# Pharmacy medicine picking robot

**Who and why**
- Independent pharmacies lose counter time walking to drawers. They want a closed storage cabinet with a robot inside that stores boxed medicines and brings them to the counter.
- We sell it from our catalogue, installed: 300 a year.

**What it must do**
- Offer at least 150 m of shelf front, deep enough for three 110 mm packs in a row, and carry 4 kg per metre.
- Handle packs from 35 × 15 × 15 mm to 180 × 120 × 80 mm, up to 2 kg.
- Deliver any pack within 10 s of the request.
- Make 1,000 pack moves a day.
- Take new stock by hand at one short end, 800 to 1,000 mm above the floor.
- Deliver to three outlets along one long side.

**Where it goes**
- Floor space of 5.2 × 2.2 m, including loading and outlets. Ceiling at 2.75 m.
- No more than 2,200 kg empty.
- Indoors, with carton dust.
- One single-phase 230 V, 16 A socket.

**Safety and service**
- No arm may reach moving parts. ISO 13857 asks for 850 mm behind a slot up to 120 mm high.
- Opening the service door stops everything.
- Nothing drops when power fails.
- A technician can walk in past the machinery through a passage of at least 450 mm.

**Cost and making**
- List price €90,000 installed. Works cost no more than €40,000.
- We are a sheet-metal and machining shop. Our sheet work ends at 3 × 1.5 m, and there is no budget for moulds.
- Two fitters build it in the pharmacy without a crane. No single lift is above 60 kg.

The designer's answer:

## What the shelf length decides

150 m of shelf in a 5.2 × 2.2 m space sets the layout. I put shelves on both sides of an 800 mm aisle, in four bays of 960 mm. That gives 204 shelves, 370 mm deep, with 179 m of front. The robot can't centre on the last 120 mm at the far end or the first 45 mm at the near end, so at least 170 m is usable.

| Choice | Taken | Weighed | Why it loses |
|---|---|---|---|
| Shelves | both sides | one side | 92 × 0.945 m = 87 m |
| Bays | four of 960 | three of 1,280 | glass stress rises from 6 to 11 MPa; about 7 is safe for years |
| Shelf | 5 mm glass | flat steel of equal mass (1.6 mm) | 3 × (1.6/5)³ = 0.1 of the stiffness |
| Shelf | 5 mm glass | 8 mm glass | 66 m² × 3 mm adds 500 kg and breaks the mass limit |
| Gripper | two jaws | suction cup | a 12 mm cup for the smallest face pulls 6.8 N; dragging 2 kg takes 8 N |
| Serving both sides | one head that turns | two heads | four more motors instead of one; the cost aim rules it out |
| Frame | bolted profiles | welded | a 4.5 m frame can't be carried in |

Loaded with 4 kg per metre, the glass sags 5 × 0.085 N/mm × 922⁴ / (384 × 70,000 × 3,854) = 3 mm, and the five longest shelves slightly more. A light beam in the head's nose finds each shelf edge, so that the lift can match it, and the nose has a 3 mm ramp that lifts the pack.

Shelves mostly stand 70 mm apart up to 1,635 mm and 105 mm apart above. The upper ones leave 100 mm clear for the tallest packs.

## A mast that stays plumb

One mast, a 70 × 120 mm extrusion, runs beside the left shelves on a floor rail and a top rail. This keeps the rest of the aisle free for a technician.

About 61 kg travels. At 4 m/s², with the centre of mass some 1.2 m up, a drive at the foot alone would tip the mast: 61 × 4 × 1.2 / 0.252 m = 1,160 N on a wheel that carries 300 N. So both rails have a gear rack, and one vertical shaft turns a 25-tooth wheel at each end.

Two blocks, 115 mm apart on a size 20 rail, carry the lift. With the jaws drawn in, the head's overhang loads them with 178 × 355/115 + 178 × 280/115 = 980 N, against a rating of 17.8 kN.

## The head drags, turns and pushes

The jaws reach 340 mm into the shelf and drag the pack onto a tray. The head turns 190° to serve both sides. Its nose is an arc of 397 mm radius, so as drawn it clears the shelves by 3 mm. At an outlet a flap opens, and a thin finger pushes the pack over a roller onto a slide.

| Axis | Needs | Has |
|---|---|---|
| Travel | 61 × 4 = 244 N in bursts | 190 N rated, 560 N peak |
| Lift | 18.1 × 9.81 = 178 N to hold, 250 N at 4 m/s² | 250 N rated, 740 N peak |
| Swivel | 0.8 kg m² × 11 rad/s² = 9 N m, a half turn in 1.1 s | 9 N m rated |
| Reach | 8 N to drag 2 kg, plus the jaw frame's acceleration | 55 N rated |
| Jaws | 20 N at each pad × 412/60 × 2 jaws = 275 N | 280 N rated |

Travel and lift share one type of servo: 1.27 N m, a 4:1 gear and a spring brake. The lift's brake holds 2 × 4 / 0.0191 m = 419 N against 178 N.

If a drive runs away, hydraulic absorbers stop it. Travel brings 0.5 × 61 × 1.95² = 116 J to two absorbers of 136 J. The lift brings 20 J of motion, 3 J from its rotor and 11 J of motor push and weight to one of 41 J. Limit switches act first.

## Keeping arms out

The loading mouth is 120 mm high over a belt at 900 mm. A tunnel covers the belt for 865 mm behind the front.

Each outlet ends in a closed shaft with a 120 mm slot at its foot. From there an arm has 479 mm to the wall opening and 438 mm along the slide, 917 mm in all. The shaft is 206 mm deep from the slide's end. The largest pack's diagonal is √(180² + 80²) = 197 mm, so it can turn over inside.

The long side walls reach down to 12 mm above the floor. If they ended at the beams, they would leave 40 mm open, which asks for 850 mm, and the moving chain bracket is only about 240 mm away. A slot of up to 20 mm asks for 120 mm. At the corners, the feet and sills leave gaps of about 25 × 40 mm; these ask for 200 mm and have about 280 mm.

## Pieces and processes at 300 a year

| Pieces | Material | Process and what it asks |
|---|---|---|
| Frame, rails, mast, belt edges | aluminium 6063 | extruded: one constant section, then sawn and drilled |
| Commonest shelf supports | steel DC01 | punched and roll formed: 44 a cabinet repay the rolls |
| Other supports, uprights, cladding, hatch boxes | steel DC01 | laser, and the brake where folded; powder coat |
| Mast frame, head chassis, covers | aluminium 5052 | laser and brake |
| Mast plates, lift carriage, arm, jaw carriages | aluminium 6061 | milled; all but the lift carriage also need holes from the side |
| Stub shafts, swivel spindle | stainless 303 | turned |
| Gear wheels | steel C45 | turned and hobbed |
| Shelf edge trims | PVC | extruded |
| Head's nose, swivel cover | PA12 | printed: no mould |
| Floor | plywood | routed |

The belt's bed is 4.4 m long, so it comes in two lengths from 3 m sheet. Glass, racks, guides, motors, belts and power supplies are bought.

## Power and cables

A 230 V inlet feeds a 48 V supply for the servos and a buffered 24 V supply. Logic keeps its 24 V through a stop, so no axis loses its place. The stop button and door lock work through a two-channel relay that applies the brakes and opens the contactors.

Four cable chains lead to the head: along the floor under the left shelves, up the mast, round the swivel, and beside the tray. The track rollers and lead screws run in sealed bearings, and wipers sweep both rails.

## Building it in the pharmacy

1. Lay the floor, fit the feet, and join the base, posts and roof beams.
2. Hang hatches, uprights, infeed belt and controls; screw on the walls, which brace the frame.
3. Slide in the glass and clip on the trims.
4. Tilt up the mast in the aisle, move it onto both rails and shut it in with the outer rollers.
5. Lower the head into its swivel bearings and lock it with one nut.
6. Close the roof and front; teach the positions.

For service, the head is raised and the technician enters by the front door. First a pin in the mast, set from the mast's door side, clear of the head, must carry the head: one brake and one belt aren't enough above a person. The carriage reaches only 7 mm round the mast's side, too little to rest on a pin, so a lug on the carriage and the pin's height have to be worked out.

## Check against the brief

| Target | Verdict |
|---|---|
| 150 m of shelf, three packs deep | met: at least 170 m usable, 370 mm deep |
| 4 kg per metre | met: glass at 6.1 MPa in the longest shelves, against about 7 |
| Largest pack, 2 kg | met for grip and force: the jaws open to 170 mm, and two pads at 20 N need a friction of only 8/40 = 0.2; delivery to be tested, as it may land upright behind the outlet's 120 mm slot |
| Smallest pack | missed: it crosses an 18 mm gap between tray and outlet roller, but half its length is 17.5 mm, so it tips first; a thinner roller, set nearer the tray, must bring the gap well below that, as the contents may lie off-centre; a 6 mm roller would leave 13 mm, but its axle would lie 3 mm behind the hatch's front edge, so its bearings have to be worked out |
| 10 s | to be tested: about 8.5 s estimated |
| 1,000 moves a day | to be tested |
| Loading height; three outlets | met: 900 mm; three |
| 5.2 × 2.2 m, 2.75 m ceiling | met with the door shut: 4.72 × 1.96 m, 2.50 m high; missed with it open at 90°: 5.26 m long, so the buyer must be asked for 60 mm more, or the door be split into two leaves |
| 2,200 kg | met: the pieces add up to about 2,000 kg |
| 230 V, 16 A | met: 1.6 kW, but short peaks reach the full 16 A |
| Carton dust | to be tested |
| Arm reach | missed at the loading belt: the mouth and outlets give 865 and 917 mm, and the 12 mm under the long side walls is safe at 240 mm; but a hand in the mouth can touch the slow loading belt, so the mouth needs a lid with a safety switch, and the belt may run only while it is shut; how hinge and switch fit into the 25 mm between mouth and code reader has to be worked out |
| Door stop, power failure | met by design; to be proved on the first cabinet |
| 450 mm passage | width met: about 540 mm beside the lift motor's leads; safe entry missed until a pin carries the raised head |
| 60 kg lift | met: the mast is about 49 kg |
| Sheet size, no moulds | met: the longest sheet is 2.48 × 0.98 m, and the plastic parts are printed, extruded or machined |
| Cost | not costed; one head, laser-cut cladding and a printed nose and cover serve it, but parts prices and shop hours must be added up against €40,000 before release |

Trade-offs, some of them still open:
- Packs fall 0.55 m onto foam, and the outlet trays lie only 470 mm above the floor. Both follow from the arm's reach. But 10 mm of foam stops a pack at 550/10 = 55 g or more, so a softer landing has to be worked out, and the buyer asked about the low trays.
- The 3 mm at the nose needs careful alignment. Rail straightness, rack position and mast deflection have yet to be summed; if they use it up, the nose must get a smaller radius.
- Only the controller keeps the head from turning in about the last 200 mm before the far end, or from reaching into the tunnel. That isn't enough: position switches that block both moves there have to be designed in.
- After a lift limit trips, the lift has no torque. Releasing its brake by hand could crush a hand, so a fitter holds a key switch beside the stop button. It bridges the limit while the drive backs off slowly, and only with the door shut, as an open door cuts the torque too.
- The middle feet on both sides carry up to about 2.7 kN with full shelves. If one stands hollow, its neighbours carry 1.5 × 2.7 = 4.1 kN, so the post feet are rated for 5 kN.
- The 4.5 m beams need a fairly straight way into the room.

To the buyer: the model below still lacks the lid, the pin with its lug, the thinner roller, the softer landing and the position switches. No cabinet goes out before all five are in.

design.py (build123d, millimetres) builds the pieces and their assembly, and ends with product, the parts list, where each made piece names the folder of its shop programs. Part 1 of 6:

FILE: design.py
"""Pharmacy picking robot: a cabinet of glass racks, served by one mast with a swivelling jaw head."""

import math
from collections import defaultdict

from build123d import *


UP, DOWN, RIGHT, LEFT, AWAY, NEAR = (0, 0, 1), (0, 0, -1), (1, 0, 0), (-1, 0, 0), (0, 1, 0), (0, -1, 0)
SIDES = (-1, 1)
PITCH = {3: 0.5, 4: 0.7, 5: 0.8, 6: 1, 8: 1.25, 10: 1.5}  # ISO 261 coarse threads
TAP_DRILL = {3: 2.5, 4: 3.3, 5: 4.2, 6: 5, 8: 6.8, 10: 8.5}
CLEAR = {3: 3.4, 4: 4.5, 5: 5.5, 6: 6.6, 8: 9}  # ISO 273, medium
HEAD_ROOM = {3: 6, 4: 8, 5: 9.5, 6: 11, 8: 14}
LEAD_IN = 0.5
SEAT_6002, SEAT_6805, SEAT_STEADY, SEAT_F626, SEAT_F625 = (31.98, 9), (36.98, 7), (41.98, 12), 18.99, 15.99  # ball bearing seats: N7, the small ones M7
SHOULDER_6002, SHOULDER_6805, SHOULDER_STEADY = 29, 34, 38
DOWEL, ARM_DOWEL = (5, 16), (8, 24)  # ISO 2338 in reamed holes
DOWEL_PLAY, DOWEL_ROOM = 0.05, 1  # a second dowel stands in a slot, and only sets the angle
WASHER_T = 1  # ISO 7089 M5
HOME_D, HOME_PITCH, HOME_L = 5, 0.5, 25  # inductive sensors M5 x 0.5

# ---- Cabinet: x = 0 is the aisle's middle, y = 0 the front
LENGTH, WIDTH, HEIGHT = 4550, 1630, 2500
RACK_X = 400  # front edge of the shelves
BAY = 960
UPRIGHT_Y = [625 + BAY * k for k in range(5)]
PROFILE = 40  # frame profile 40 x 40, slot 8
HALF = PROFILE / 2
SLOT_W, SLOT_LIP, SLOT_DEEP, SLOT_ROOM = 8.2, 4.5, 11, 20
SLOT_FLOOR = 14.5  # the joint screws' heads bear on it
CORE_THREAD = 25
POST_X, BASE_Z, ROOF_Z = 790, 60, 2475  # middles of the posts and beams
FRONT_Y, BACK_Y = 25, LENGTH - 25  # middles of the end beams
POST_Z, POST_L = BASE_Z + HALF, ROOF_Z - BASE_Z - PROFILE
CROSS_L = 2 * POST_X - PROFILE
POST_Y = [FRONT_Y + PROFILE] + [y + HALF for y in UPRIGHT_Y]
HALF_UPRIGHT_Y = 1065
HATCH_Y = [1085, 2045, 3525]  # near faces
EXTRA_POST_Y = [470, *HATCH_Y[:2]]  # on the right, for the control plate and two hatches
ROOF_SEAM_Y = [FRONT_Y] + [y + PROFILE for y in POST_Y[1:]]
HANGER_Y = [145, *ROOF_SEAM_Y[1:-1], 4405]  # cross beams that carry the top rail
CROSS_Y = [FRONT_Y, *HANGER_Y, BACK_Y]
SILL_DROP = 25
PORTAL_X, PORTAL_W = 335, 160
PORTAL_CORES = (-40, 40)
DOOR_POST_X = PORTAL_X + PORTAL_CORES[1]
FOOT_H = 21
FLOOR_T, FLOOR_W, FLOOR_SEAM_Y = 12, 1220, 665

# ---- Cladding
SKIN = 1.5
PANEL_Z = (40, 2495)
WALL_FOOT = 12  # the long sides' lower edge; ISO 13857: behind a slot up to 20 high, nothing moves within 120
PANEL_GAP = 3
WALL_TAB_R, WALL_TAB_Z, WALL_TAB_STEP = 11, range(200, 2301, 700), 50  # the tabs of two neighbours take turns over a post's slot
POST_SCREW_Z = (160, 1110, 2380)
WINDOW_Y, NARROW_WINDOW_W = (80, 880), 330
WINDOW_Z = {"low": (170, 960), "high": (1230, 2360)}
PANE_T, PANE_LAP = 4, 15
OUTLET_Z = (1030, 1185)
CHUTE_Y, CHUTE_Z, CHUTE_DEEP, CHUTE_FLANGE = (18.5, 301.5), (470, 1200), 200, 26
CHUTE_SCREWS = [(y - side * 15, z) for side, y in zip(SIDES, CHUTE_Y) for z in (540, 760, 980)]
CATCH_DEEP, CATCH_H, MAT_T = 330, 40, 10
REACH_SLOT, REACH_SAFE = 120, 850  # ISO 13857: behind a slot up to 120 high, nothing moves within 850
KICK_Z = 145  # top of the black strip under the end panel
END_HALF = 412
DOOR_HALF, DOOR_T, STILE_X = 352, 20, 309
DOOR_Z = (85, 2450)
DOOR_WINDOW = (110, 594, 900, 2200)
DOOR_OPEN = 90
HINGE_Z = (400, 2100)
HINGE_AXIS = (-354, -2.5)
HINGE_REACH, HINGE_PITCH = 21, 30
LOADING_T, LOADING_DEEP, LOADING_FOOT = 3, 180, 600
SCREEN_AT, STOP_AT, INLET_AT, READER_AT = (595, 1420), (500, 1130), (640, 300), (-530, 1070)
PANEL_EARTH_AT = (INLET_AT[0], 220)
INLET_HOLE, INLET_BOX, INLET_WALL, INLET_EAR = (34, 64), (60, 90, 48), 3, 54
GLAND_RISE, EARTH_DROP = 12, 22
VESA_HOLES = [(i * 50, j * 50) for i in SIDES for j in SIDES]  # VESA 100
READER_HOLES = [(-20, 0), (20, 0)]
LOCK_Z, ARMATURE_X, ARMATURE_HOLES = 1250, 686, [(0, -25), (0, 25)]
RESET_AT = (440, STOP_AT[1])
KEY_SWITCH_AT = (560, STOP_AT[1])
PANEL_CLAMPS = [(SCREEN_AT[0], 890), (STOP_AT[0], 890)]
CLAMP_RISE, CLAMP_EAR = 6, 13  # from a cable clamp's foot to the cable, and from the cable to its screw
FRAME_EARTH_Y = 160
LAMP_L, LAMP_HOLES = 700, [(-320, 0), (320, 0)]
LAMP_SCREW_ROOM = 4.8  # ISO 273, coarse

# ---- Racks
WEB_T, WEB_W = 2.5, 405
SLOT_PITCH, EYE_LEVEL = 35, 1425  # a shelf's top may lie at EYE_LEVEL and every SLOT_PITCH from it
GLASS_T, GLASS_DEEP, GLASS_GAP = 5, POST_X - HALF - RACK_X, 6.25  # the posts are the rear stops
GLASS_CORNER, TRIM_T, TRIM_LEG = 7, 1.5, 7
COMB_T, COMB_W, COMB_H, COMB_FLANGE, COMB_SLOT = 1, 52, 18, 12, GLASS_T + 0.8
COMB_ROOT = 4.5  # the glass has 3.5 of play along its bay, and lies at least 10 on the teeth
COMB_X = (10, 290)
RACK_Z = {"Tall": (148, 2352), "Upper": (1058, 2352), "Lower": (218, 812), "Base": (148, 1022), "Top": (1408, 2352)}
WEB_SCREW_Z = {"Tall": range(200, 2301, 350), "Upper": range(1100, 2301, 400), "Lower": (260, 520, 780), "Base": range(200, 951, 250), "Top": (1460, 1880, 2300)}
TIE_D, TIE_X, TIE_EDGE = 10, (75, 105), 8  # rods that hold the uprights' fronts to the bay's width
TIE_Z = {"foot": 220, "belt": 1060, "top": 2369}
WEB_TIES = {"Tall": ("foot", "top"), "Upper": ("belt", "top"), "Lower": ("foot",), "Base": ("foot",), "Top": ("top",)}
HATCH_COMB_Z, HATCH_COMB_X = (1058, 1372), (20, 90, 20)  # the front support on the side of each hatch
LOW_LEVELS = list(range(235, 1006, 70))
HIGH_LEVELS = [*range(1075, 1636, 70), *range(1740, 2266, 105)]
BESIDE_HATCH_LEVELS = [1110, 1180, 1285, 1355]
AT_HATCH_SIDE = WEB_T + 1  # no trim centres the glass there, so it has 1 less of play
SHELF_SPAN = {"Shelf": BAY, "Half shelf": UPRIGHT_Y[1] - HALF_UPRIGHT_Y, "Short shelf": HALF_UPRIGHT_Y - UPRIGHT_Y[0],
              "Hatch shelf": HATCH_Y[1] - UPRIGHT_Y[1] + AT_HATCH_SIDE, "Long shelf": HATCH_Y[2] - UPRIGHT_Y[2] + AT_HATCH_SIDE}
PACKS = {"White pack": (110, 75, 55, "#f1eee6"), "Tall pack": (80, 60, 62, "#f6f4f0"), "Flat pack": (130, 85, 35, "#e4e6e4"), "Pink pack": (100, 60, 50, "#e6b8bc"),
         "Orange pack": (100, 65, 45, "#e08a52"), "Green pack": (90, 65, 55, "#8cc48c"), "Blue pack": (90, 60, 45, "#4aa0b8"), "Violet pack": (100, 70, 50, "#4c3682")}

# ---- Infeed belt
BELT_Z, BELT_T, BELT_W = 900, 2, 210
EDGE_W, EDGE_Z = 16, (852, BELT_Z - 0.5)  # packs are dragged across its top
EDGE_Y = (59, 4453)
BED_W, BED_T = 226, 3  # between the edge rails
BELT_X = -RACK_X - EDGE_W - BED_W / 2
DRUM_D = 40
DRUM_Z = BELT_Z - BELT_T - DRUM_D / 2
DRUM_Y = (EDGE_Y[0] - 27, EDGE_Y[1] + 27)  # tail roller and drum motor
AXLE_D, AXLE_FLATS, AXLE_L, SPOT_FACE = 15, 10, 264, 25  # the spot faces leave room for a spanner
TUNNEL_W, TUNNEL_Y = BELT_W + 6, (6, 20 + REACH_SAFE)  # the guard over the belt's start
TUNNEL_SCREW_Y = (100, 460, 830)
MOUTH = (BELT_X - BELT_W / 2, BELT_X + BELT_W / 2, BELT_Z - 3, BELT_Z + REACH_SLOT)
GRID_Y = TUNNEL_Y[1] + 35  # the light grid
BED_L = 2195
BED_Y = (60, 2257)
BED_SCREW_PITCH = 450  # the bed lies on the ledges from end to end, and is screwed near its middle
BED_SCREW_Y = [BED_L / 2 + k * BED_SCREW_PITCH for k in (-1, 0, 1)]
LEDGE_W, BEARER_REACH = 14, 22

# ---- Hatches: x from the rack's front, y from the near face
HATCH_W, HATCH_Z = 320, (1022, 1387)
HATCH_DEEP = POST_X - HALF - RACK_X
HATCH_EARS = (HATCH_Z[0] - 8, HATCH_Z[1] + 8)
SLIDE_Y = (25, 295)
SLIDE_ENDS = ((SKIN, 1190), (410, 1036))
ROLLER_AT, ROLLER_D, ROLLER_WALL, ROLLER_L = (8, 1208), 14, 2.5, 170
SLEEVE_D, SLEEVE_WALL, COLLAR_L, BUSH_D, BUSH_L = 10, 0.8, 30, 10, 10
FLAP_AXIS, FLAP_Z, FLAP_GAP = (15, 1362), (1218, 1370), 5
FLAP_BAR, FLAP_OPEN = (19, 12), 80
FLAP_T, JAMB_W, JAMB_Z, ROOF_NOTCH = 2, 33, (FLAP_Z[0], 1353), (15, 50)
FLAP_SCREW_Y = (48, HATCH_W - 48)

# ---- Travel: the carriage's y counts from the mast's middle
RAIL_X = -395
RAIL_Z = (BASE_Z, ROOF_Z - PROFILE)
RAIL_Y = (FRONT_Y + HALF, BACK_Y - HALF)
RAIL_FEET_Y = [205 + BAY * k for k in range(5)]
HEAD_Y = HATCH_Y[2] + HATCH_W / 2
ARM_SPAN = 375
MAST_Y = HEAD_Y - ARM_SPAN
OVERRUN = 10  # travel and lift run this far past their last working place before a stop touches
TRAVEL = (-3010 - OVERRUN, 650 + OVERRUN)
MODULE, WHEEL_TEETH, TOOTH_W = 2, 25, 16
WHEEL_R = MODULE * WHEEL_TEETH / 2
TRACK_H, TRACK_TEETH, TRACK_DROP = 20, 640, 8  # a steel rack on each rail
TRACK_L = TRACK_TEETH * math.pi * MODULE
TRACK_X = RAIL_X + HALF + TRACK_H - MODULE  # their pitch line
SHAFT_AT = (TRACK_X + WHEEL_R, 92)
TRACK_Y = MAST_Y + SHAFT_AT[1] - 522.5 * math.pi * MODULE
TRACK_SCREW_Y = [(k + 0.5) * TRACK_L / 16 for k in range(16)]
TRACK_SCREW_ROOM = 6.6  # the rails' holes take up the racks' pitch error, and washers bridge them
TRAVEL_MOTOR_X, SHAFT_BELT_CENTRES = -305, 200
TRAVEL_MOTOR_AT = (TRAVEL_MOTOR_X, SHAFT_AT[1] - math.sqrt(SHAFT_BELT_CENTRES**2 - (TRAVEL_MOTOR_X - SHAFT_AT[0]) ** 2))
TRAVEL_MOTOR_SHIFT = (-3, 7)  # in its slots, to tension the belt and to slip it on
PLATE_T, PLATE_HALF = 20, 190
FOOT_Z, TOP_Z = 90, 2385  # undersides of the foot plate and the top plate
PLATE_EDGE_X, EAR_X, EAR_Y = -377, -452, 150
TYRE_D, TYRE_W, TYRE_NECK = 40, 14, 11
WHEEL_Y, SIDE_ROLLER_Y = 126, 168
SIDE_ROLLERS = [(RAIL_X + i * (HALF + TYRE_D / 2), j * SIDE_ROLLER_Y) for i in SIDES for j in SIDES]
WIPER_T, WIPER_SCREW = 10, 22
STRIKER_X, STRIKER_HALF = -492, 100  # the tongue of each plate that meets the shock absorbers
SHOCK_AT = (-83, 40)  # from the rail's middle
SHOCK_D, SHOCK_BORE, SHOCK_L, SHOCK_STROKE, SHOCK_CAP, SHOCK_OUT = 25, 25.5, 110, 25, 7, 31
STOP_L, STOP_BOSS, STOP_SCREW_Z, STOP_SCREW_Y, STOP_SEAT = 60, 19, -9, (-20, 0, 20), 62
LIMIT_W, LIMIT_L, LIMIT_T = 26, 40, 12  # inductive limit switches
LIMIT_AT, LIMIT_HOLES = (-442, 168), [(-3, -11), (-3, 11)]  # each sees a stop block 5 before the absorber is met
STOP_Y = [MAST_Y + end + side * (STRIKER_HALF + SHOCK_CAP + SHOCK_STROKE + SHOCK_OUT + STOP_L / 2) for side, end in zip(SIDES, TRAVEL)]
STUB_SEAT, STUB_L, STUB_RISE, STUB_COLLAR = 21, 66, 30, 30
STUB_END = STUB_RISE + STUB_COLLAR
STUB_HOUSING_D, STUB_FLANGE, STUB_PCD, FLANGE_T = 40, 60, 50, 6
KEY_W, KEY_SUNK, KEY_ROOM, KEY_L, KEY_AT = 5, 3, 2.3, 36, 43  # parallel key DIN 6885 A 5 x 5
SHAFT_D, TUBE_WALL = 20, 2
STEADY_Z, STEADY_T, STEADY_R = 1280, 25, 27
STEADY_SCREWS = [(-297, -6), (-297, 6)]
RACE_D, RACE_L, RACE_SCREW_Z = 27, 21, 17  # the long inner ring of the steady's bearing
TOW_X, TOW_Z, FLOOR_CHAIN_W = -545, 165, 41  # the floor chain
TOW_SCREWS = [(-364, -30), (-364, 10)]
DUCT_Y, DUCT_W, DUCT_H, DUCT_T, DUCT_BRIM = (290, 2155, 4160), 44, 60, 2, 14  # start, the chain's fixed end, end
TRUNK, TRUNK_PITCH, TRUNK_CROSS_Y = (10, 8), 16, 160  # the control cable and the flat 48 V pair
FLOOR_CLAMPS = [((560, TRUNK_CROSS_Y, FLOOR_T), AWAY), ((TOW_X + TRUNK_PITCH / 2, 225, FLOOR_T), RIGHT)]
DUCT_CHAIN_Y = DUCT_Y[1] + 50

# ---- Servo gear motors: 60 mm flange
SERVO, SERVO_PILOT, SERVO_PCD, SERVO_SHAFT, SERVO_SHAFT_L, SERVO_GEAR_L, SERVO_L = 60, 40, 52, 14, 41, 60, 205
SERVO_HOLES = [(i * SERVO_PCD / 2 * math.sqrt(0.5), j * SERVO_PCD / 2 * math.sqrt(0.5)) for i in SIDES for j in SIDES]
SERVO_GRIP = 10  # what is left of the foot plate under the travel motor's washers
SERVO_PILOT_SUNK, SERVO_SHAFT_ROOM = 3.5, 20  # only the travel motor's shaft passes through the foot plate
HTD5, GT3 = (5, 0.57, 1.9, 1.2), (3, 0.38, 1.1, 0.9)  # belts: pitch, land under the pitch line, tooth, back
PULLEY_L, END_WASHER_T = 20, 3

# ---- Mast and lift: the carriage's z counts from the tray's top
MAST_X, MAST_W, MAST_D = -315, 70, 120
MAST_WALL = 10  # of its narrow faces
MAST_Z = FOOT_Z + PLATE_T
MAST_CORES = [(i * 26, j * 51) for i in SIDES for j in SIDES]
MAST_DOWELS = [(0, -55), (0, 55)]
MAST_FACE = MAST_X + MAST_W / 2
TRAY_Z = 1215
LIFT = (LOW_LEVELS[0] - OVERRUN - TRAY_Z, HIGH_LEVELS[-1] + OVERRUN - TRAY_Z)
LIFT_RAIL_Y, LIFT_RAIL_L, LIFT_RAIL_Z = 20, 2270, 1247
LIFT_RAIL_HOLES = [60 * (k - 18.5) for k in range(38)]  # profile rail 20
LIFT_BLOCK_Z = (-60, 55)
LIFT_BLOCK_HOLES = [(LIFT_RAIL_Y + i * 16, z + j * 18) for z in LIFT_BLOCK_Z for i in SIDES for j in SIDES]
CARRIAGE_X, CARRIAGE_T = MAST_FACE + 30, 12
CARRIAGE_FACE = CARRIAGE_X + CARRIAGE_T
CARRIAGE_Y, CARRIAGE_Z = (-72, 60), (-110, 105)
LIFT_BELT_X, LIFT_BELT_Y, LIFT_PULLEY_Z, IDLER_Z = -249, -50, 55, 2425
LIFT_TEETH, TRAVEL_TEETH = 24, 30
LIFT_R = LIFT_TEETH * HTD5[0] / 2 / math.pi
LIFT_BRACKET_Y, LIFT_BRACKET_T, BRACKET_SEAT = -31, 12, 7
LIFT_BRACKET_SCREWS = [(LIFT_BELT_X + i * 18, LIFT_BRACKET_Y + LIFT_BRACKET_T / 2) for i in SIDES]
OUTER_BRACKET_Y = -66  # the lift pulley's hub runs in a bearing of its own
OUTER_BRACKET_SCREWS = [(x, OUTER_BRACKET_Y - LIFT_BRACKET_T / 2) for x, _ in LIFT_BRACKET_SCREWS]
LIFT_HUB_L = LIFT_BELT_Y - PULLEY_L / 2 - OUTER_BRACKET_Y + SEAT_6805[1]
IDLER_AXLE_L, JACK_REACH = 76, (-28, 28)  # a stud on each side of the belt lifts the idler's axle by up to 7
IDLER_AXLE_D = AXLE_D + 0.03  # a press fit in the idler's sleeve
JACKS = [(LIFT_BELT_X, LIFT_BELT_Y + dy) for dy in JACK_REACH]
CLAMP_SCREWS = [(LIFT_BELT_Y + i * 13, j * 30) for i in SIDES for j in SIDES]
CLAMP_W, CLAMP_L, CLAMP_T = 38, 90, 6
ARM_Z, ARM_T, ARM_R, ARM_ANGLE = CARRIAGE_Z[0], 15, 52, 240
ARM_TOP = ARM_Z + ARM_T
ARM_BACK, ARM_STEP = ARM_TOP + 10, 100  # beyond the swivel belt the arm is deeper
ARM_SCREW_Y, ARM_DOWEL_Y = (-14, 20, 50), (-26, 37)
GUSSET_Y, GUSSET_T = -25, 10
GUSSET_SCREW_Z, GUSSET_SCREW_X = (-45, 30), (-212, -188)
CHAIN_ARM_Y, CHAIN_ARM_T, CHAIN_ARM_Z = -34, 10, 58
CHAIN_ARM_SCREW_Z = (72, 95)
LIFT_CHAIN_X = -188
GUARD_X, GUARD_Y, GUARD_TOP, GUARD_T = (-320, -170), -155, 1240, 3
GUARD_WINDOW_X, GUARD_WINDOW_W, GUARD_WINDOW_H, GUARD_WINDOW_Z = -220, 20, 270, (340, 695, 1050)
GUARD_SCREW_X, GUARD_SCREW_Z = -302, (420, 800, 1180)
GUARD_FOOT = [(-290, -170), (-200, -170)]
GUARD_CHAIN_Z = 1185
BAND_Z, BAND_SCREW = (1192, 1233), (GUARD_SCREW_X, 1218)
LEAD_HOLE = (-248, -140)  # in the foot plate
DRIVE_X, DRIVE_Z, DRIVE_HOLES = -263, (560, 940), [(0, -60), (0, 60)]
CHAIN_D, CHAIN_RISE, CHAIN_HOLES = 14, 11, (27, 39)

# ---- Ends of the lift: first a limit switch, then a shock absorber, last a landing in the plate
LIFT_SHOCK_D, LIFT_SHOCK_PITCH, LIFT_SHOCK_L, LIFT_SHOCK_STROKE = 20, 1.5, 79, 12.5  # shock absorbers M20 x 1.5
LIFT_SHOCK_NOSE, LIFT_SHOCK_THREAD, LIFT_SHOCK_FLATS = 3, 68, (15, 6)
LIFT_SHOCK_ROD, LIFT_SHOCK_CAP, LIFT_SHOCK_TIP, LIFT_SHOCK_NUT = 6.3, (15, 7), 22.5, (24, 6)
LIFT_SHOCK_AT, LIFT_SHOCK_TAIL = (-267, 70), 3  # each is screwed through its plate, tail first
LIFT_SHOCK_REACH = LIFT_SHOCK_TIP + LIFT_SHOCK_L - LIFT_SHOCK_TAIL - PLATE_T
STROKE_SPARE = 1  # the carriage lands this far before an absorber bottoms
LANDING_DEEP = MAST_Z - (TRAY_Z + LIFT[0] + CARRIAGE_Z[0]) + LIFT_SHOCK_STROKE - STROKE_SPARE
LANDING_X, LANDING_Y, LANDING_R = (CARRIAGE_X - 4, -190), (LIFT_BELT_Y, CARRIAGE_Y[1] + 10), 12
LIFT_STRIKER_X, LIFT_STRIKER_Y, LIFT_STRIKER_R = MAST_FACE + 4, (44, 82), 4
LIFT_STRIKER_Z = [end_z - side * LIFT_SHOCK_REACH - TRAY_Z - end for side, end_z, end in zip(SIDES, (MAST_Z, TOP_Z), LIFT)]
LIFT_STRIKER_SUNK, LIFT_STRIKER_PLAY = 3, 0.2  # it is let into the carriage's back, whose shoulders take the blow
LIFT_STRIKER_SCREWS = [(CARRIAGE_Y[1] - 9, sum(LIFT_STRIKER_Z) / 2 + k * 25) for k in (-1, 0, 1)]
FLAG_X, FLAG_Y, FLAG_GAP, FLAG_LEAD = -287, MAST_D / 2 + 3, 5, 3  # the striker's flag reaches a switch's middle this far before the absorber is met
LIFT_LIMITS = [(FLAG_X - FLAG_GAP - LIMIT_W / 2, TRAY_Z + end + edge - side * FLAG_LEAD) for side, end, edge in zip(SIDES, LIFT, LIFT_STRIKER_Z)]
LIFT_LIMIT_SCREWS = [(x - u, z + v) for x, z in LIFT_LIMITS for u, v in LIMIT_HOLES]
MAST_WAY_D, MAST_WAY_X, MAST_WAY_Z = 12, -310, (332, 2255)  # the switches' leads pass through the mast, in grommets
MAST_WAYS = [((MAST_WAY_X, MAST_D / 2, z), NEAR) for z in MAST_WAY_Z] + [((MAST_WAY_X, -MAST_D / 2, MAST_WAY_Z[0]), AWAY)]
MAST_GROMMET_BORE, MAST_GROMMET_LIP = 9, (15, 1.5)
FINE_PITCH = {HOME_D: HOME_PITCH, LIFT_SHOCK_D: LIFT_SHOCK_PITCH}

# ---- Swivel: about the head's origin, z from the tray's top
SWIVEL = (-5, 185)
HOUSING_D, HOUSING_FLANGE, HOUSING_END, HOUSING_PCD = 46, 74, -136, 60
SPINDLE_D, SPINDLE_PITCH, SPINDLE_BORE, SPINDLE_FLANGE, SPINDLE_PCD = 25, 1.5, 14, 50, 38
SWIVEL_TEETH, SWIVEL_CENTRES = (48, 16), 75.7
SWIVEL_BELT_Z, SWIVEL_BELT_W, SWIVEL_SHAFT = -86.5, 15, 10
SWIVEL_MOTOR_HOLES = [(i * 17, j * 17) for i in SIDES for j in SIDES]
SLED_T, SLED_SHIFT, SLED_SCREWS = 3, (-3, 3), [(i * 12, j * 29) for i in SIDES for j in SIDES]  # the motor's plate slides along the arm to tension the belt
SLED_HOLES = [(SWIVEL_CENTRES + s, t) for s, t in SLED_SCREWS]
SWIVEL_MOTOR_L = 128
SWIVEL_COVER_L, SWIVEL_COVER_R, SWIVEL_COVER_H = 215, 51, 41
SWIVEL_COVER_HOLES = [(s, j * 42) for s in (40, 200) for j in SIDES]
STOP_R, DOG_ANGLE, DOG_PLAY = 45, -30, 9.4
HOME_R, DOG_L = 43, 10

# ---- Head: x toward the nose, z = 0 on the tray
NOSE_R = RACK_X - 3
TRAY_HALF, TRAY_T = 105, 4
STROKE = 400
CHASSIS_X, CHASSIS_HALF, CHASSIS_Z, CHASSIS_T = (-373, 361), 50, (-76, -10), 3
CHASSIS_FLOOR = CHASSIS_Z[0] + CHASSIS_T
BULKHEAD_T, BULKHEAD_X, WING_Z = 10, (-119, 351), -44
MOTOR_PLATE_X, MOTOR_PLATE_T = -165, 8
TONGUE_HALF, TONGUE_SCREW = 43, 28
TRAY_SCREW_Y = (-55, -25, 25, 55)
TAIL_X, TAIL_T, TAIL_SCREW_Z = (-315, -195), 8, (-20, -62)
TAIL_TAB_X, TAIL_END_SCREW = range(-355, -194, 40), (-358, -41)
BASE_HALF_L, BASE_T = 100, 12  # the plate that stiffens the chassis over the spindle
BASE_SCREWS = [(x, j * 36) for x in (-90, -32, 24, 90) for j in SIDES]
BAR_Y, BAR_T, BAR_H, AXIS_Z = 105, 8, 20, -24.5
BAR_SCREW_Z, BAR_FOOT = (AXIS_Z - 5.5, AXIS_Z + 5.5), AXIS_Z - BAR_H / 2
BAR_SLOT_X, BAR_SLOT = (20, 115, 210, 300), (62, 8)
REACH_RAIL_X, REACH_RAIL_L, REACH_RAIL_SCREWS = 121, 455, (-200, -140, -60, 40, 140, 200)  # a ball guide under each bar
BLOCK_9_H, LONG_BLOCK_PITCH = 10, 16
PROP_AT, PROP_L, PROP_W = (70, 100), 28, 12
REACH_Y, ROD_Z, ROD_D = 73, -48, 8
LEAD, LEAD_D, NUT_D, NUT_L = 25, 10, 18, 22  # lead screws 10 x 25
SLIDE_X = (-106.5, -51.5)
RUNNER_Z = (-58, BAR_FOOT - BLOCK_9_H)
RUNNER_SCREWS = [(sum(SLIDE_X) / 2 + i * LONG_BLOCK_PITCH / 2, BAR_Y + j * 7.5) for i in SIDES for j in SIDES]
SLIDE_HOMES, HOME_PROUD = [(-10, -53), (REACH_Y - 10, -38)], 1.3  # sensors behind the pusher's slide and the nut arm
NUT_SET_X = -62
PUSHER_T, PUSHER_SCREW_X, PUSHER_FACE = 8, (-92, -76), -3
NOSE_H, NOSE_SCREW, NOSE_ROOF = 15, (88, -9), 1.5
NOSE_RAMP = (7, 3)  # it lifts a pack off a sagging shelf
LENS_AT, LENS_D, LENS_X = (-72, -9), 4, (374, 389)  # the red beam that finds the shelf edges
SENSORS = [(383, 0), (380, -48), (380, 48), (368, 16)]  # three on the nose's arc, one for the length check
SENSOR_BOARD_X, SENSOR_BOARD_HALF, SENSOR_BOARD_Z = (363, 387), 60, -4.1  # the sensors end 0.8 under the pack
SENSOR_BOARD_HOLES, SENSOR_SOCKET, BEAM_SOCKET = [(374, -34), (374, 34)], (371, -20), (371, -49)
TROUGH_Y, TROUGH_X, TROUGH_T = -155, (-170, 192), 3
TROUGH_SCREWS = [(x + i * 10, -28) for x in (-138, 160) for i in SIDES]
AMPLIFIER_AT = (265, -52)
SWIVEL_CHAIN_AT, ARM_CHAIN_S, TROUGH_CHAIN_X, FRAME_CHAIN_X = (250, -45), 100, 120, -96
SWIVEL_CHAIN_Z, LUG_T = ARM_Z + ARM_T / 2, 10  # both end links of the swivel's chain stand on edge at this height
CHASSIS_HOLE_X, CHASSIS_HOLE_D = range(-80, 210, 47), 30
CABLE_WAY_Y, CABLE_WAY_Z = 30, -39
GROMMET_AT, GROMMET_HOLE = (165, CABLE_WAY_Y), (56, 18)

# ---- Jaw frame and jaws
CHEEK_Y, CHEEK_T = 117, 6
FRAME_X = (-158, -50)
BRIDGE_Z, BRIDGE_T = 32, 6
BRIDGE_SCREW_X = (-150, -104, -75)
FRONT_SCREW_Z = (30, -25)
NUT_ARM_SCREWS = [(-96, -51), (-62, -51)]
JAW_RAIL_X = (-63, -123)  # front and rear cross guide
JAW_RAIL_L, JAW_RAIL_SCREW_Y = 230, (-110, -70, -30, 30, 70, 110)
JAW_SCREW_OFFSET, JAW_SCREW_Z, JAW_LEAD = 21, 21, 4  # lead screws 8 x 4
JAW_SCREW_X = [x - JAW_SCREW_OFFSET for x in JAW_RAIL_X]
JAW_NUT_FLANGE = (18, 3)
JAW_TEETH, JAW_BELT_CENTRES, JAW_MOTOR_SHIFT = 16, 58.5, (-4, 2)  # the motors rise in slots to tension the belts
JAW_HOMES = [(x + 2, side * 105) for side, x in zip(SIDES, JAW_SCREW_X)]  # sensors over the opened carriages
JAW_MOTOR_X = sum(JAW_SCREW_X) / 2
JAW_MOTOR_Z = JAW_SCREW_Z + math.sqrt(JAW_BELT_CENTRES**2 - (JAW_SCREW_X[0] - JAW_MOTOR_X) ** 2)
SMALL_MOTOR_HOLES = (-11, 11)
JAW_BLOCK_HOLES = [(i * 7.5, j * 5) for i in SIDES for j in SIDES]  # miniature rail 9
SLIDER_Z = (11, 22)
JAW_OPEN, JAW_RANGE = 90, (10, 170)
JAW_X, JAW_Z, JAW_T, PAD_L, PAD_T, LEVER_HALF = (-40, 340), (2, 20), 6, 100, 1, 7
PIVOT_Y = JAW_OPEN / 2 + PAD_T + JAW_T + LEVER_HALF
JAW_SCREW_AT = (-31, -13)
CHAIN_POST_Z, CHAIN_POST_SCREWS = 14, [(-69, 9), (-57, 9)]
CAMERA_AT, CAMERA_TILT = (-66, 118), 15
CAMERA_POST_SCREWS = [(-31, 50), (-15, 50)]
CAMERA_LUG_SCREWS = [(-88, 104), (-84, 120)]
CAMERA_SPACERS = [(-82, 80), (-54, 79)]
CAMERA_POST_HALF, CAMERA_BRACKET_T = 10, 3

# ---- Board boxes
DECK_L, DECK_W, DECK_T = 160, 150, 3
DECKS = {"head": (-255, 6), "jaw frame": (-213, 63)}  # middle and underside
DECK_HOLES = [(i * 60, j * 30) for i in SIDES for j in SIDES]
COVER_POSTS = [(i * 58, j * 62) for i in SIDES for j in SIDES]
COVER_POST_H = 40
DECK_ARM_T, DECK_ARM_SCREW_X = 8, (-152, -138)
BOARD_L, BOARD_W, BOARD_T, BOARD_RISE = 100, 100, 1.6, 8
BOARD_HOLES = [(i * 45, j * 45) for i in SIDES for j in SIDES]
SOCKET_X, SOCKET_Y = 34, {"out": -36, "motor 1": -15.5, "aux": 0, "motor 2": 15.5, "in": 36}
HOME_SOCKETS = [(4, -43), (4, 43)]

# ---- Control plate: (y, z) on the right wall of the front bay
CONTROL_Y, CONTROL_Z, CONTROL_T, HOOD_H = (50, 580), (900, 1800), 4, 100
CONTROL_SCREWS = [(y, z) for y in (POST_Y[0], EXTRA_POST_Y[0]) for z in (CONTROL_Z[0] + 30, CONTROL_Z[1] - 30)]
HOOD_POSTS = [(y, z) for y in (105, 525) for z in (CONTROL_Z[0] + 30, CONTROL_Z[1] - 30)]
UNITS = {"Servo supply": (300, 1700, 326, 107, 41), "Control supply": (230, 1440, 225, 124, 41), "Computer": (230, 1280, 200, 130, 60),
         "Buffer battery": (450, 1570, 110, 130, 85), "Safety relay": (450, 1410, 70, 100, 85), "Braking resistor": (450, 1280, 110, 40, 20),
         "Drive contactors": (250, 1575, 130, 90, 80), "Fuse block": (260, 1178, 80, 44, 45)}  # y, z, width, height, depth
MAINS_Y, TRUNK_Y = 92, 284
PLATE_CLAMPS = {"Mains clamp": (MAINS_Y, 970), "Trunk clamp": (TRUNK_Y, 915)}
CONTROL_BOARDS = [(200, 1090), (400, 1090)]


# ======== Features, used inside a builder

def outline(*corners, mode=Mode.ADD):
    """A closed outline through corners (u, v), or (u, v, radius) where it is rounded."""
    spots = [Vector(c[0], c[1]) for c in corners]
    ends, edges = [], []
    for k, (corner, spot) in enumerate(zip(corners, spots)):
        if len(corner) < 3:
            ends.append((spot, spot))
            continue
        back, ahead = (spots[k - 1] - spot).normalized(), (spots[(k + 1) % len(spots)] - spot).normalized()
        half = math.acos(back.dot(ahead)) / 2
        reach = corner[2] / math.tan(half)
        crown = spot + (back + ahead).normalized() * corner[2] * (1 / math.sin(half) - 1)
        ends.append((spot + back * reach, spot + ahead * reach))
        edges.append(Edge.make_three_point_arc(ends[-1][0], crown, ends[-1][1]))
    edges += [Edge.make_line(a[1], b[0]) for a, b in zip(ends, ends[1:] + ends[:1]) if (a[1] - b[0]).length > 1e-6]
    face = Face(Wire(edges))
    add(face if face.normal_at().Z > 0 else -face, mode=mode)


def panel(u0, u1, v0, v1, radius=0, mode=Mode.ADD):
    """A rectangle by its limits."""
    outline(*[(u, v, radius) if radius else (u, v) for u, v in ((u0, v0), (u1, v0), (u1, v1), (u0, v1))], mode=mode)


def strip(t, *path):
    """The section of a bent sheet: it lies left of the path, and bends with an inside radius of one thickness."""
    spots = [Vector(*p) for p in path]
    lefts = [Vector(UP).cross((b - a).normalized()) for a, b in zip(spots, spots[1:])]
    near, far = [], []
    for spot, before, after in zip(spots, lefts[:1] + lefts, lefts + lefts[-1:]):
        other = spot + (before + after) * (t / (1 + before.dot(after)))
        turn = before.cross(after).Z
        radii = ((), ()) if abs(turn) < 1e-9 else ((2 * t,), (t,)) if turn > 0 else ((t,), (2 * t,))
        near.append((spot.X, spot.Y, *radii[0]))
        far.append((other.X, other.Y, *radii[1]))
    outline(*near, *far[::-1])


def at_x(x):
    """Sketch in (y, z); a positive extrusion goes to +x."""
    return Plane.YZ.offset(x)


def at_y(y):
    """Sketch in (x, z); a negative extrusion goes to +y."""
    return Plane.XZ.offset(-y)


def at_z(z):
    return Plane.XY.offset(z)


def aimed(point, way, x_way=None):
    """The place at a point whose z axis points the given way."""
    return Plane(origin=point, x_dir=x_way or (AWAY if way[0] else RIGHT), z_dir=way).location


def block(x0, x1, y0, y1, z0, z1, mode=Mode.ADD):
    with Locations(((x0 + x1) / 2, (y0 + y1) / 2, (z0 + z1) / 2)):
        Box(abs(x1 - x0), abs(y1 - y0), abs(z1 - z0), mode=mode)


def boss(points, way, d, length, mode=Mode.ADD):
    with Locations(*[aimed(p, way) for p in points]):
        Cylinder(d / 2, length, align=(Align.CENTER, Align.CENTER, Align.MIN), mode=mode)


def drilled(points, way, d, depth):
    boss(points, way, d, depth, Mode.SUBTRACT)


def tapped(points, way, thread, depth):
    """Blind threads, drilled three pitches deeper."""
    drilled(points, way, thread, depth)
    drilled(points, way, TAP_DRILL[thread], depth + 3 * PITCH[thread])


def counterbored(points, way, thread, seat, depth):
    drilled(points, way, HEAD_ROOM[thread], seat)
    drilled(points, way, CLEAR[thread], depth)


def coned(points, way, d, mouth, depth):
    with Locations(*[aimed(p, tuple(-v for v in way)) for p in points]):
        CounterSinkHole(d / 2, mouth / 2, depth, counter_sink_angle=90)


def countersunk(points, way, thread, depth):
    """For ISO 10642 heads."""
    coned(points, way, CLEAR[thread], 2.24 * thread, depth)


def seat(points, way, d, depth):
    """A fitting bore with its lead-in."""
    coned(points, way, d, d + 2 * LEAD_IN, depth)


def dowelled(points, way, dowel=DOWEL):
    d, length = dowel
    seat(points, way, d, length / 2 + DOWEL_ROOM)


def slot_for(dowel):
    """Its length, width and depth."""
    d, length = dowel
    return d + DOWEL_ROOM, d + DOWEL_PLAY, length / 2 + DOWEL_ROOM


def dowel_slot(point, way, dowel=DOWEL):
    """It lies along y, and has a lead-in."""
    length, width, deep = slot_for(dowel)
    for lead_in, depth, taper in ((0, deep, 0), (LEAD_IN, LEAD_IN, 45)):
        with BuildSketch(Plane(point, AWAY, way)) as slot:
            SlotOverall(length + 2 * lead_in, width + 2 * lead_in)
        extrude(slot.sketch, amount=depth, dir=way, taper=taper, mode=Mode.SUBTRACT)


def slotted(plane, points, shift, width, depth):
    """Slots that let round things at the points shift along the plane's second axis."""
    with BuildSketch(plane) as slots:
        with Locations(*[(u, v + sum(shift) / 2) for u, v in points]):
            SlotCenterToCenter(shift[1] - shift[0], width, rotation=90)
    extrude(slots.sketch, amount=depth, dir=plane.z_dir, mode=Mode.SUBTRACT)


def turned(*profile, mode=Mode.ADD):
    """A profile of (diameter, z), revolved about z."""
    with BuildSketch(Plane.XZ) as section:
        outline(*[(d / 2, *rest) for d, *rest in profile])
    revolve(section.sketch, axis=Axis.Z, mode=mode)


def hexagon(flats, z0, z1, mode=Mode.ADD):
    with BuildSketch(at_z(z0)) as section:
        RegularPolygon(flats / 2, 6, major_radius=False)
    extrude(section.sketch, amount=z1 - z0, dir=UP, mode=mode)


def polar(radius, angle):
    return radius * math.cos(math.radians(angle)), radius * math.sin(math.radians(angle))


def ring_of(pcd, first=45, count=4):
    return [polar(pcd / 2, first + 360 / count * k) for k in range(count)]


def along_arm(s, t=0):
    """The point s along the support arm from the swivel axis, and t to its side."""
    (x, y), (dx, dy) = polar(s, ARM_ANGLE), polar(t, ARM_ANGLE + 90)
    return x + dx, y + dy


def t_slots(*mouths):
    """Slots 8 in a profile's section; each mouth is (u, v, the angle that it faces)."""
    side = [(1, SLOT_W / 2), (-SLOT_LIP, SLOT_W / 2), (-SLOT_LIP, SLOT_ROOM / 2), (-7.5, SLOT_ROOM / 2), (-SLOT_DEEP, SLOT_FLOOR / 2)]
    with Locations(*[Location((u, v), angle) for u, v, angle in mouths]):
        outline(*side, *[(u, -v) for u, v in side[::-1]], mode=Mode.SUBTRACT)


def frame_section():
    Rectangle(PROFILE, PROFILE)
    t_slots(*[(*polar(HALF, a), a) for a in range(0, 360, 90)])
    with GridLocations(30, 30, 2, 2):
        Rectangle(5, 5, mode=Mode.SUBTRACT)
    Circle(TAP_DRILL[8] / 2, mode=Mode.SUBTRACT)


def keyway(bore):
    """DIN 6885 for a key 5 x 5, toward +x."""
    block(0, bore / 2 + KEY_ROOM, -KEY_W / 2, KEY_W / 2, -60, 60, Mode.SUBTRACT)


# ======== Frame

def make_long_beam():
    with BuildPart() as beam:
        with BuildSketch(at_y(FRONT_Y - HALF)):
            frame_section()
        extrude(amount=-(BACK_Y - FRONT_Y + PROFILE))
        counterbored([(0, y, HALF) for y in POST_Y + EXTRA_POST_Y], DOWN, 8, SLOT_DEEP, PROFILE)
        for side in SIDES:  # seats on both sides, so that one beam serves left and right
            counterbored([(side * HALF, y, 0) for y in CROSS_Y], (-side, 0, 0), 8, SLOT_DEEP, PROFILE)
    return beam.part


def end_beam_holes(top, depth):
    """Screw seats for the door and portal posts, and the tapped cores."""
    counterbored([(side * PORTAL_X + x, 0, top) for side in SIDES for x in PORTAL_CORES], DOWN if top > 0 else UP, 8, depth - PROFILE + SLOT_DEEP, depth)
    for side in SIDES:
        tapped([(side * CROSS_L / 2, 0, 0)], (-side, 0, 0), 8, CORE_THREAD)


def make_cross_beam():
    with BuildPart() as beam:
        with BuildSketch(at_x(-CROSS_L / 2)):
            frame_section()
        extrude(amount=CROSS_L)
        end_beam_holes(HALF, PROFILE)
        counterbored([(RAIL_X, 0, HALF)], DOWN, 8, SLOT_DEEP, PROFILE)
    return beam.part


def make_sill():
    bottom = -HALF - SILL_DROP
    with BuildPart() as sill:
        with BuildSketch(at_x(-CROSS_L / 2)):
            panel(-HALF, HALF, bottom, HALF)
            t_slots((HALF, 0, 0), (-HALF, 0, 180))
            outline((-16, bottom + 4), (16, bottom + 4), (16, -17), (SLOT_FLOOR / 2, SLOT_DEEP - HALF), (-SLOT_FLOOR / 2, SLOT_DEEP - HALF), (-16, -17), mode=Mode.SUBTRACT)
            Circle(TAP_DRILL[8] / 2, mode=Mode.SUBTRACT)
        extrude(amount=CROSS_L)
        end_beam_holes(bottom, PROFILE + SILL_DROP)
        for side in SIDES:
            counterbored([(RAIL_X, side * HALF, 0)], (0, -side, 0), 8, SLOT_DEEP, PROFILE)
    return sill.part


def make_post():
    with BuildPart() as post:
        with BuildSketch():
            frame_section()
        extrude(amount=POST_L)
        tapped([(0, 0, 0)], UP, 8, CORE_THREAD)
        tapped([(0, 0, POST_L)], DOWN, 8, CORE_THREAD)
    return post.part


def make_portal_post():
    with BuildPart() as post:
        with BuildSketch():
            Rectangle(PORTAL_W, PROFILE)
            t_slots(*[(x, HALF, 90) for x in PORTAL_CORES])
            panel(-1.5, 1.5, -HALF, -HALF + 2, mode=Mode.SUBTRACT)
            for side in SIDES:
                panel(side * 2, side * 27, -16.5, 17, mode=Mode.SUBTRACT)
                panel(side * 30, side * 50, -16.5, -7.5, mode=Mode.SUBTRACT)
                panel(side * 53, side * 77, -16.5, 17, mode=Mode.SUBTRACT)
            with Locations(*[(x, 0) for x in PORTAL_CORES]):
                Circle(TAP_DRILL[8] / 2, mode=Mode.SUBTRACT)
        extrude(amount=POST_L)
        tapped([(x, 0, 0) for x in PORTAL_CORES], UP, 8, CORE_THREAD)
        tapped([(x, 0, POST_L) for x in PORTAL_CORES], DOWN, 8, CORE_THREAD)
    return post.part

def travel_rail(y0, y1, out):
    """Its outer half (down, -1, or up, 1) is solid, and has a ledge that lines up the rack's two lengths."""
    with BuildSketch(at_y(y0)) as section:
        Rectangle(PROFILE, PROFILE)
        panel(HALF, HALF + 8, out * (TRACK_DROP + TOOTH_W / 2), out * HALF)
        for side in SIDES:
            panel(side * 8, side * 16, out * 2, out * -16, mode=Mode.SUBTRACT)
        Circle(TAP_DRILL[8] / 2, mode=Mode.SUBTRACT)
    extrude(section.sketch, amount=y1 - y0, dir=AWAY)
    drilled([(-HALF, TRACK_Y + y, out * TRACK_DROP) for y in TRACK_SCREW_Y], RIGHT, TRACK_SCREW_ROOM, PROFILE)
    tapped([(-HALF, y + dy, -out * STOP_SCREW_Z) for y in STOP_Y for dy in STOP_SCREW_Y], RIGHT, 8, 21)


def make_floor_rail():
    with BuildPart() as rail:
        travel_rail(*RAIL_Y, -1)
        tapped([(0, RAIL_Y[0], 0)], AWAY, 8, CORE_THREAD)
        tapped([(0, RAIL_Y[1], 0)], NEAR, 8, CORE_THREAD)
        tapped([(0, y, -HALF) for y in RAIL_FEET_Y], UP, 8, 28)
    return rail.part


def make_top_rail():
    with BuildPart() as rail:
        travel_rail(RAIL_Y[0] + 15, HANGER_Y[-1] + HALF, 1)
        tapped([(0, y, HALF) for y in HANGER_Y], DOWN, 8, 28)
    return rail.part


def make_stop_block():
    """About the rail's middle: it reaches under the side rollers and holds a shock absorber beside the plate."""
    (x, z), r = SHOCK_AT, STOP_BOSS
    with BuildPart() as stop:
        with BuildSketch(at_y(0)):
            outline((-HALF, 1 - HALF), (-HALF, 2), (x + r, 2, 9), (x + r, z + r, 3), (x - r, z + r, 3), (x - r, z - r - 5, 8),
                    (-HALF - STOP_SEAT, 2, 9), (-HALF - STOP_SEAT, 1 - HALF, 2))
        extrude(amount=STOP_L / 2, both=True)
        seat([(x, -STOP_L / 2, z)], AWAY, SHOCK_BORE, STOP_L)
        drilled([(-HALF, y, STOP_SCREW_Z) for y in STOP_SCREW_Y], LEFT, CLEAR[8], STOP_SEAT)
    return stop.part


def duct_screws(y0, y1):
    return [(side * (DUCT_W / 2 + DUCT_T + DUCT_BRIM / 2), y) for side in SIDES for y in (y0 + 20, (y0 + y1) / 2, y1 - 20)]


def chain_duct(y0, y1, ledge=0):
    x, t, glide = DUCT_W / 2, DUCT_T, DUCT_T + 2 * CHAIN_RISE
    with BuildPart() as duct:
        with BuildSketch(at_y(y1)):
            panel(-x - t - DUCT_BRIM, x + t + DUCT_BRIM, 0, t)
            for side in SIDES:
                panel(side * x, side * (x + t), t, DUCT_H)
                if ledge:
                    panel(side * x, side * (x - ledge), glide - t, glide)
        extrude(amount=y1 - y0)
        drilled([(u, v, 0) for u, v in duct_screws(y0, y1)] + [(0, DUCT_CHAIN_Y - s, 0) for s in CHAIN_HOLES if not ledge], UP, CLEAR[3], t)
    return duct.part


def make_chain_duct():
    """The floor chain's lower run lies in it."""
    return chain_duct(*DUCT_Y[1:])


def make_glide_duct():
    """Past the fixed end the chain's upper run glides on its ledges; the trunk cables lie under them."""
    return chain_duct(*DUCT_Y[:2], 10)


def floor_panel(length, foot_y):
    with BuildPart() as board:
        with BuildSketch():
            panel(-FLOOR_W / 2, FLOOR_W / 2, 0, length)
        extrude(amount=FLOOR_T)
        drilled([(RAIL_X, foot_y, 0)], UP, 41, FLOOR_T)  # located by the rail's foot
    return board.part


def make_floor_panel():
    return floor_panel(BAY, RAIL_FEET_Y[1] - FLOOR_SEAM_Y)


def make_front_floor_panel():
    return floor_panel(FLOOR_SEAM_Y - RAIL_Y[0], RAIL_FEET_Y[0] - RAIL_Y[0])


# ======== Racks: x runs from the aisle outward, y = 0 is the middle of the web

def web_ends(kind):
    ends = [*RACK_Z[kind], *[TIE_Z[tie] + side * TIE_EDGE for tie in WEB_TIES[kind] for side in SIDES]]
    return min(ends), max(ends)


def web_holes(kind):
    drilled([(POST_X - RACK_X, -WEB_T / 2, z) for z in WEB_SCREW_Z[kind]], AWAY, CLEAR[6], WEB_T)
    drilled([(x, -WEB_T / 2, TIE_Z[tie]) for x in TIE_X for tie in WEB_TIES[kind]], AWAY, CLEAR[5], WEB_T)


def rack_upright(kind):
    with BuildPart() as web:
        with BuildSketch(at_y(WEB_T / 2)):
            panel(TRIM_T, WEB_W, *web_ends(kind), 2)
        extrude(amount=WEB_T)
        web_holes(kind)
    return web.part


def make_tall_upright():
    return rack_upright("Tall")


def make_upper_upright():
    return rack_upright("Upper")


def make_base_upright():
    return rack_upright("Base")


def make_top_upright():
    return rack_upright("Top")


def make_lower_upright():
    """Its folded top carries the infeed belt."""
    with BuildPart() as web:
        with BuildSketch(at_x(TRIM_T)):
            strip(WEB_T, (BEARER_REACH + 10, EDGE_Z[0]), (-WEB_T / 2, EDGE_Z[0]), (-WEB_T / 2, web_ends("Lower")[0]))
        extrude(amount=WEB_W - TRIM_T)
        web_holes("Lower")
        drilled([(x, BEARER_REACH, EDGE_Z[0]) for x in (EDGE_W / 2, BED_W + 1.5 * EDGE_W)], DOWN, CLEAR[6], WEB_T)
    return web.part


def tie_rod(span):
    with BuildPart() as rod:
        boss([(0, 0, 0)], UP, TIE_D, span - WEB_T)
        tapped([(0, 0, 0)], UP, 5, 12)
        tapped([(0, 0, span - WEB_T)], DOWN, 5, 12)
    return rod.part


def make_tie_rod():
    return tie_rod(BAY)


def make_half_tie_rod():
    return tie_rod(SHELF_SPAN["Half shelf"])


def make_short_tie_rod():
    return tie_rod(SHELF_SPAN["Short shelf"])


def shelf_support(z0, z1):
    """A folded comb whose teeth look to the aisle at x = 0; z = 0 is its middle, and it fits either way up."""
    flank = COMB_W - COMB_FLANGE - COMB_T
    with BuildPart() as comb:
        with BuildSketch():
            strip(COMB_T, (COMB_T, 0), (COMB_T, COMB_H - COMB_T), (flank, COMB_H - COMB_T), (flank, 0), (COMB_W, 0))
        extrude(amount=(z1 - z0 - GLASS_T) / 2, both=True)
        for y, reach in ((COMB_ROOT, COMB_W), (0, flank / 2)):
            with BuildSketch(at_y(y)):
                with Locations(*[(reach / 2, z - (z0 + z1) / 2) for z in range(EYE_LEVEL % SLOT_PITCH, z1, SLOT_PITCH) if z > z0]):
                    Rectangle(reach, COMB_SLOT)
            extrude(amount=-COMB_H, mode=Mode.SUBTRACT)
    return comb.part


def make_tall_support():
    return shelf_support(*RACK_Z["Tall"])


def make_upper_support():
    return shelf_support(*RACK_Z["Upper"])


def make_base_support():
    return shelf_support(*RACK_Z["Base"])


def make_top_support():
    return shelf_support(*RACK_Z["Top"])


def make_lower_support():
    return shelf_support(*RACK_Z["Lower"])


def make_hatch_support():
    return shelf_support(*HATCH_COMB_Z)


def edge_trim(kind):
    """It clips on an upright's front edge and cushions the glass, which can't creep past it into the aisle."""
    grip, rib, (z0, z1) = WEB_T / 2 - 0.12, WEB_T / 2 + COMB_ROOT, RACK_Z[kind]
    wing, back, (x0, x1) = rib + GLASS_CORNER + 1, grip + TRIM_T, [GLASS_CORNER + side * TRIM_T / 2 for side in SIDES]
    half = [(0, wing), (3, wing - 3), (3, wing - 4), (TRIM_T, wing - 4), (TRIM_T, back), (x0, back), (x0, rib), (x1, rib), (x1, back),
            (TRIM_T + TRIM_LEG, back), (TRIM_T + TRIM_LEG, grip + LEAD_IN), (TRIM_LEG, grip), (TRIM_T, grip)]
    with BuildPart() as trim:
        with BuildSketch(at_z(z0)):
            outline(*half, *[(x, -y) for x, y in half[::-1]])
        extrude(amount=z1 - z0)
    return trim.part


def make_tall_trim():
    return edge_trim("Tall")


def make_upper_trim():
    return edge_trim("Upper")


def make_base_trim():
    return edge_trim("Base")


def make_top_trim():
    return edge_trim("Top")


def make_lower_trim():
    return edge_trim("Lower")


def make_shelf(name):
    with BuildPart() as shelf:
        with BuildSketch() as plan:
            Rectangle(GLASS_DEEP, SHELF_SPAN[name] - WEB_T - 2 * GLASS_GAP)
            chamfer(plan.vertices(), GLASS_CORNER)
        extrude(amount=-GLASS_T)
    return shelf.part


def make_pack(name):
    with BuildPart() as pack:
        Box(*PACKS[name][:3], align=(Align.CENTER, Align.CENTER, Align.MIN))
    return pack.part


# ======== Cladding

def wall_screws(width):
    """Four in each post, then one in each beam."""
    return [(k * width, z + k * WALL_TAB_STEP) for k in (0, 1) for z in WALL_TAB_Z] + [(width / 2, z) for z in (BASE_Z, ROOF_Z)]


OUTLETS = {"Outlet panel": HATCH_Y[0] - POST_Y[1], "Far outlet panel": HATCH_Y[2] - POST_Y[4]}
HIGH_WINDOW = {"High pane": (*WINDOW_Y, *WINDOW_Z["high"])}
WINDOWS = {"Service panel": {}, "Wall panel": {"Low pane": (*WINDOW_Y, *WINDOW_Z["low"]), **HIGH_WINDOW},
           "Outlet panel": {"Narrow pane": (WINDOW_Y[0], WINDOW_Y[0] + NARROW_WINDOW_W, *WINDOW_Z["low"]), **HIGH_WINDOW},
           "Far outlet panel": {"Narrow pane": (WINDOW_Y[1] - NARROW_WINDOW_W, WINDOW_Y[1], *WINDOW_Z["low"]), **HIGH_WINDOW}}


def wall_panel(name, width=BAY):
    """x = 0 lies on the frame, y = 0 on a post's middle. Both long edges lie on posts and are screwed to them."""
    with BuildPart() as wall:
        with BuildSketch(at_x(0)):
            panel(PANEL_GAP / 2, width - PANEL_GAP / 2, WALL_FOOT, PANEL_Z[1])
            with Locations(*wall_screws(width)[:-2]):
                Circle(WALL_TAB_R)
            with Locations(*[(width - y, z) for y, z in wall_screws(width)[:-2]]):
                Circle(WALL_TAB_R + PANEL_GAP, mode=Mode.SUBTRACT)
            for window in WINDOWS[name].values():
                panel(*window, 20, mode=Mode.SUBTRACT)
            if name in OUTLETS:
                panel(OUTLETS[name] + SLIDE_Y[0] - 3, OUTLETS[name] + SLIDE_Y[1] + 3, *OUTLET_Z, 3, mode=Mode.SUBTRACT)
                with Locations(*[(OUTLETS[name] + y, z) for y, z in CHUTE_SCREWS]):
                    Circle(CLEAR[5] / 2, mode=Mode.SUBTRACT)
        extrude(amount=SKIN)
        drilled([(0, y, z) for y, z in wall_screws(width)], RIGHT, CLEAR[6], SKIN)
    return wall.part


def make_wall_panel():
    return wall_panel("Wall panel")


def make_outlet_panel():
    return wall_panel("Outlet panel")


def make_far_outlet_panel():
    return wall_panel("Far outlet panel")


def make_service_panel():
    return wall_panel("Service panel", POST_Y[1] - POST_Y[0])


def make_outlet_chute():
    """A closed shaft over an outlet; x = 0 lies on the wall. From the slot at its foot an arm has 915 to go to the aisle."""
    (y0, y1), (z0, z1), relief = CHUTE_Y, CHUTE_Z, 3 * SKIN
    slot_top = z0 + MAT_T + REACH_SLOT
    with BuildPart() as chute:
        with BuildSketch(at_z(slot_top)):
            strip(SKIN, (relief, y0), (CHUTE_DEEP, y0), (CHUTE_DEEP, y1), (relief, y1))
        extrude(amount=z1 - slot_top)
        with BuildSketch(at_z(z0 + relief)):
            strip(SKIN, (0, y0 + CHUTE_FLANGE), (0, y0), (CHUTE_DEEP - relief, y0))
            strip(SKIN, (CHUTE_DEEP - relief, y1), (0, y1), (0, y1 - CHUTE_FLANGE))
        extrude(amount=OUTLET_Z[0] - z0 - 30)
        drilled([(0, y, z) for y, z in CHUTE_SCREWS], RIGHT, CLEAR[5], SKIN)
    return chute.part


def make_chute_lid():
    with BuildPart() as lid:
        with BuildSketch(at_z(CHUTE_Z[1])):
            outline((0, CHUTE_Y[0]), *[(CHUTE_DEEP, y, 2 * SKIN) for y in CHUTE_Y], (0, CHUTE_Y[1]))
        extrude(amount=SKIN)
    return lid.part


def make_outlet_tray():
    (y0, y1), z, relief = CHUTE_Y, CHUTE_Z[0] - SKIN, 3 * SKIN
    with BuildPart() as tray:
        with BuildSketch(at_x(0)):
            strip(SKIN, (y0 - SKIN, z + CATCH_H), (y0 - SKIN, z), (y1 + SKIN, z), (y1 + SKIN, z + CATCH_H))
        extrude(amount=CATCH_DEEP - relief)
        with BuildSketch(at_y(y1 + SKIN - relief)):
            strip(SKIN, (CATCH_DEEP - 20, z), (CATCH_DEEP, z), (CATCH_DEEP, z + CATCH_H))
        extrude(amount=y1 - y0 + 2 * (SKIN - relief))
    return tray.part


def make_tray_mat():
    with BuildPart() as mat:
        block(4, CATCH_DEEP - 4, CHUTE_Y[0] + 2.5, CHUTE_Y[1] - 2.5, CHUTE_Z[0], CHUTE_Z[0] + MAT_T)
    return mat.part


def make_pane(u0, u1, v0, v1):
    with BuildPart() as pane:
        with BuildSketch():
            Rectangle(u1 - u0 + 2 * PANE_LAP, v1 - v0 + 2 * PANE_LAP)
        extrude(amount=-PANE_T)
    return pane.part


END_SCREWS = [(side * (PORTAL_X + PORTAL_CORES[0]), z) for side in SIDES for z in (200, *POST_SCREW_Z[1:])]
KICK_SCREWS = [(side * (PORTAL_X + PORTAL_CORES[0]), 110) for side in SIDES]
CORNER_SCREWS = [(x, z) for x in (450, 740) for z in (BASE_Z, ROOF_Z)]


def make_end_panel():
    with BuildPart() as wall:
        with BuildSketch(at_y(0)):
            panel(-END_HALF, END_HALF, KICK_Z, PANEL_Z[1], 2)
        extrude(amount=-SKIN)
        drilled([(x, 0, z) for x, z in END_SCREWS], AWAY, CLEAR[6], SKIN)
    return wall.part


def make_kick_strip():
    with BuildPart() as kick:
        with BuildSketch(at_y(0)):
            panel(-END_HALF, END_HALF, 5, KICK_Z, 2)
        extrude(amount=-SKIN)
        drilled([(x, 0, z) for x, z in KICK_SCREWS], AWAY, CLEAR[6], SKIN)
    return kick.part
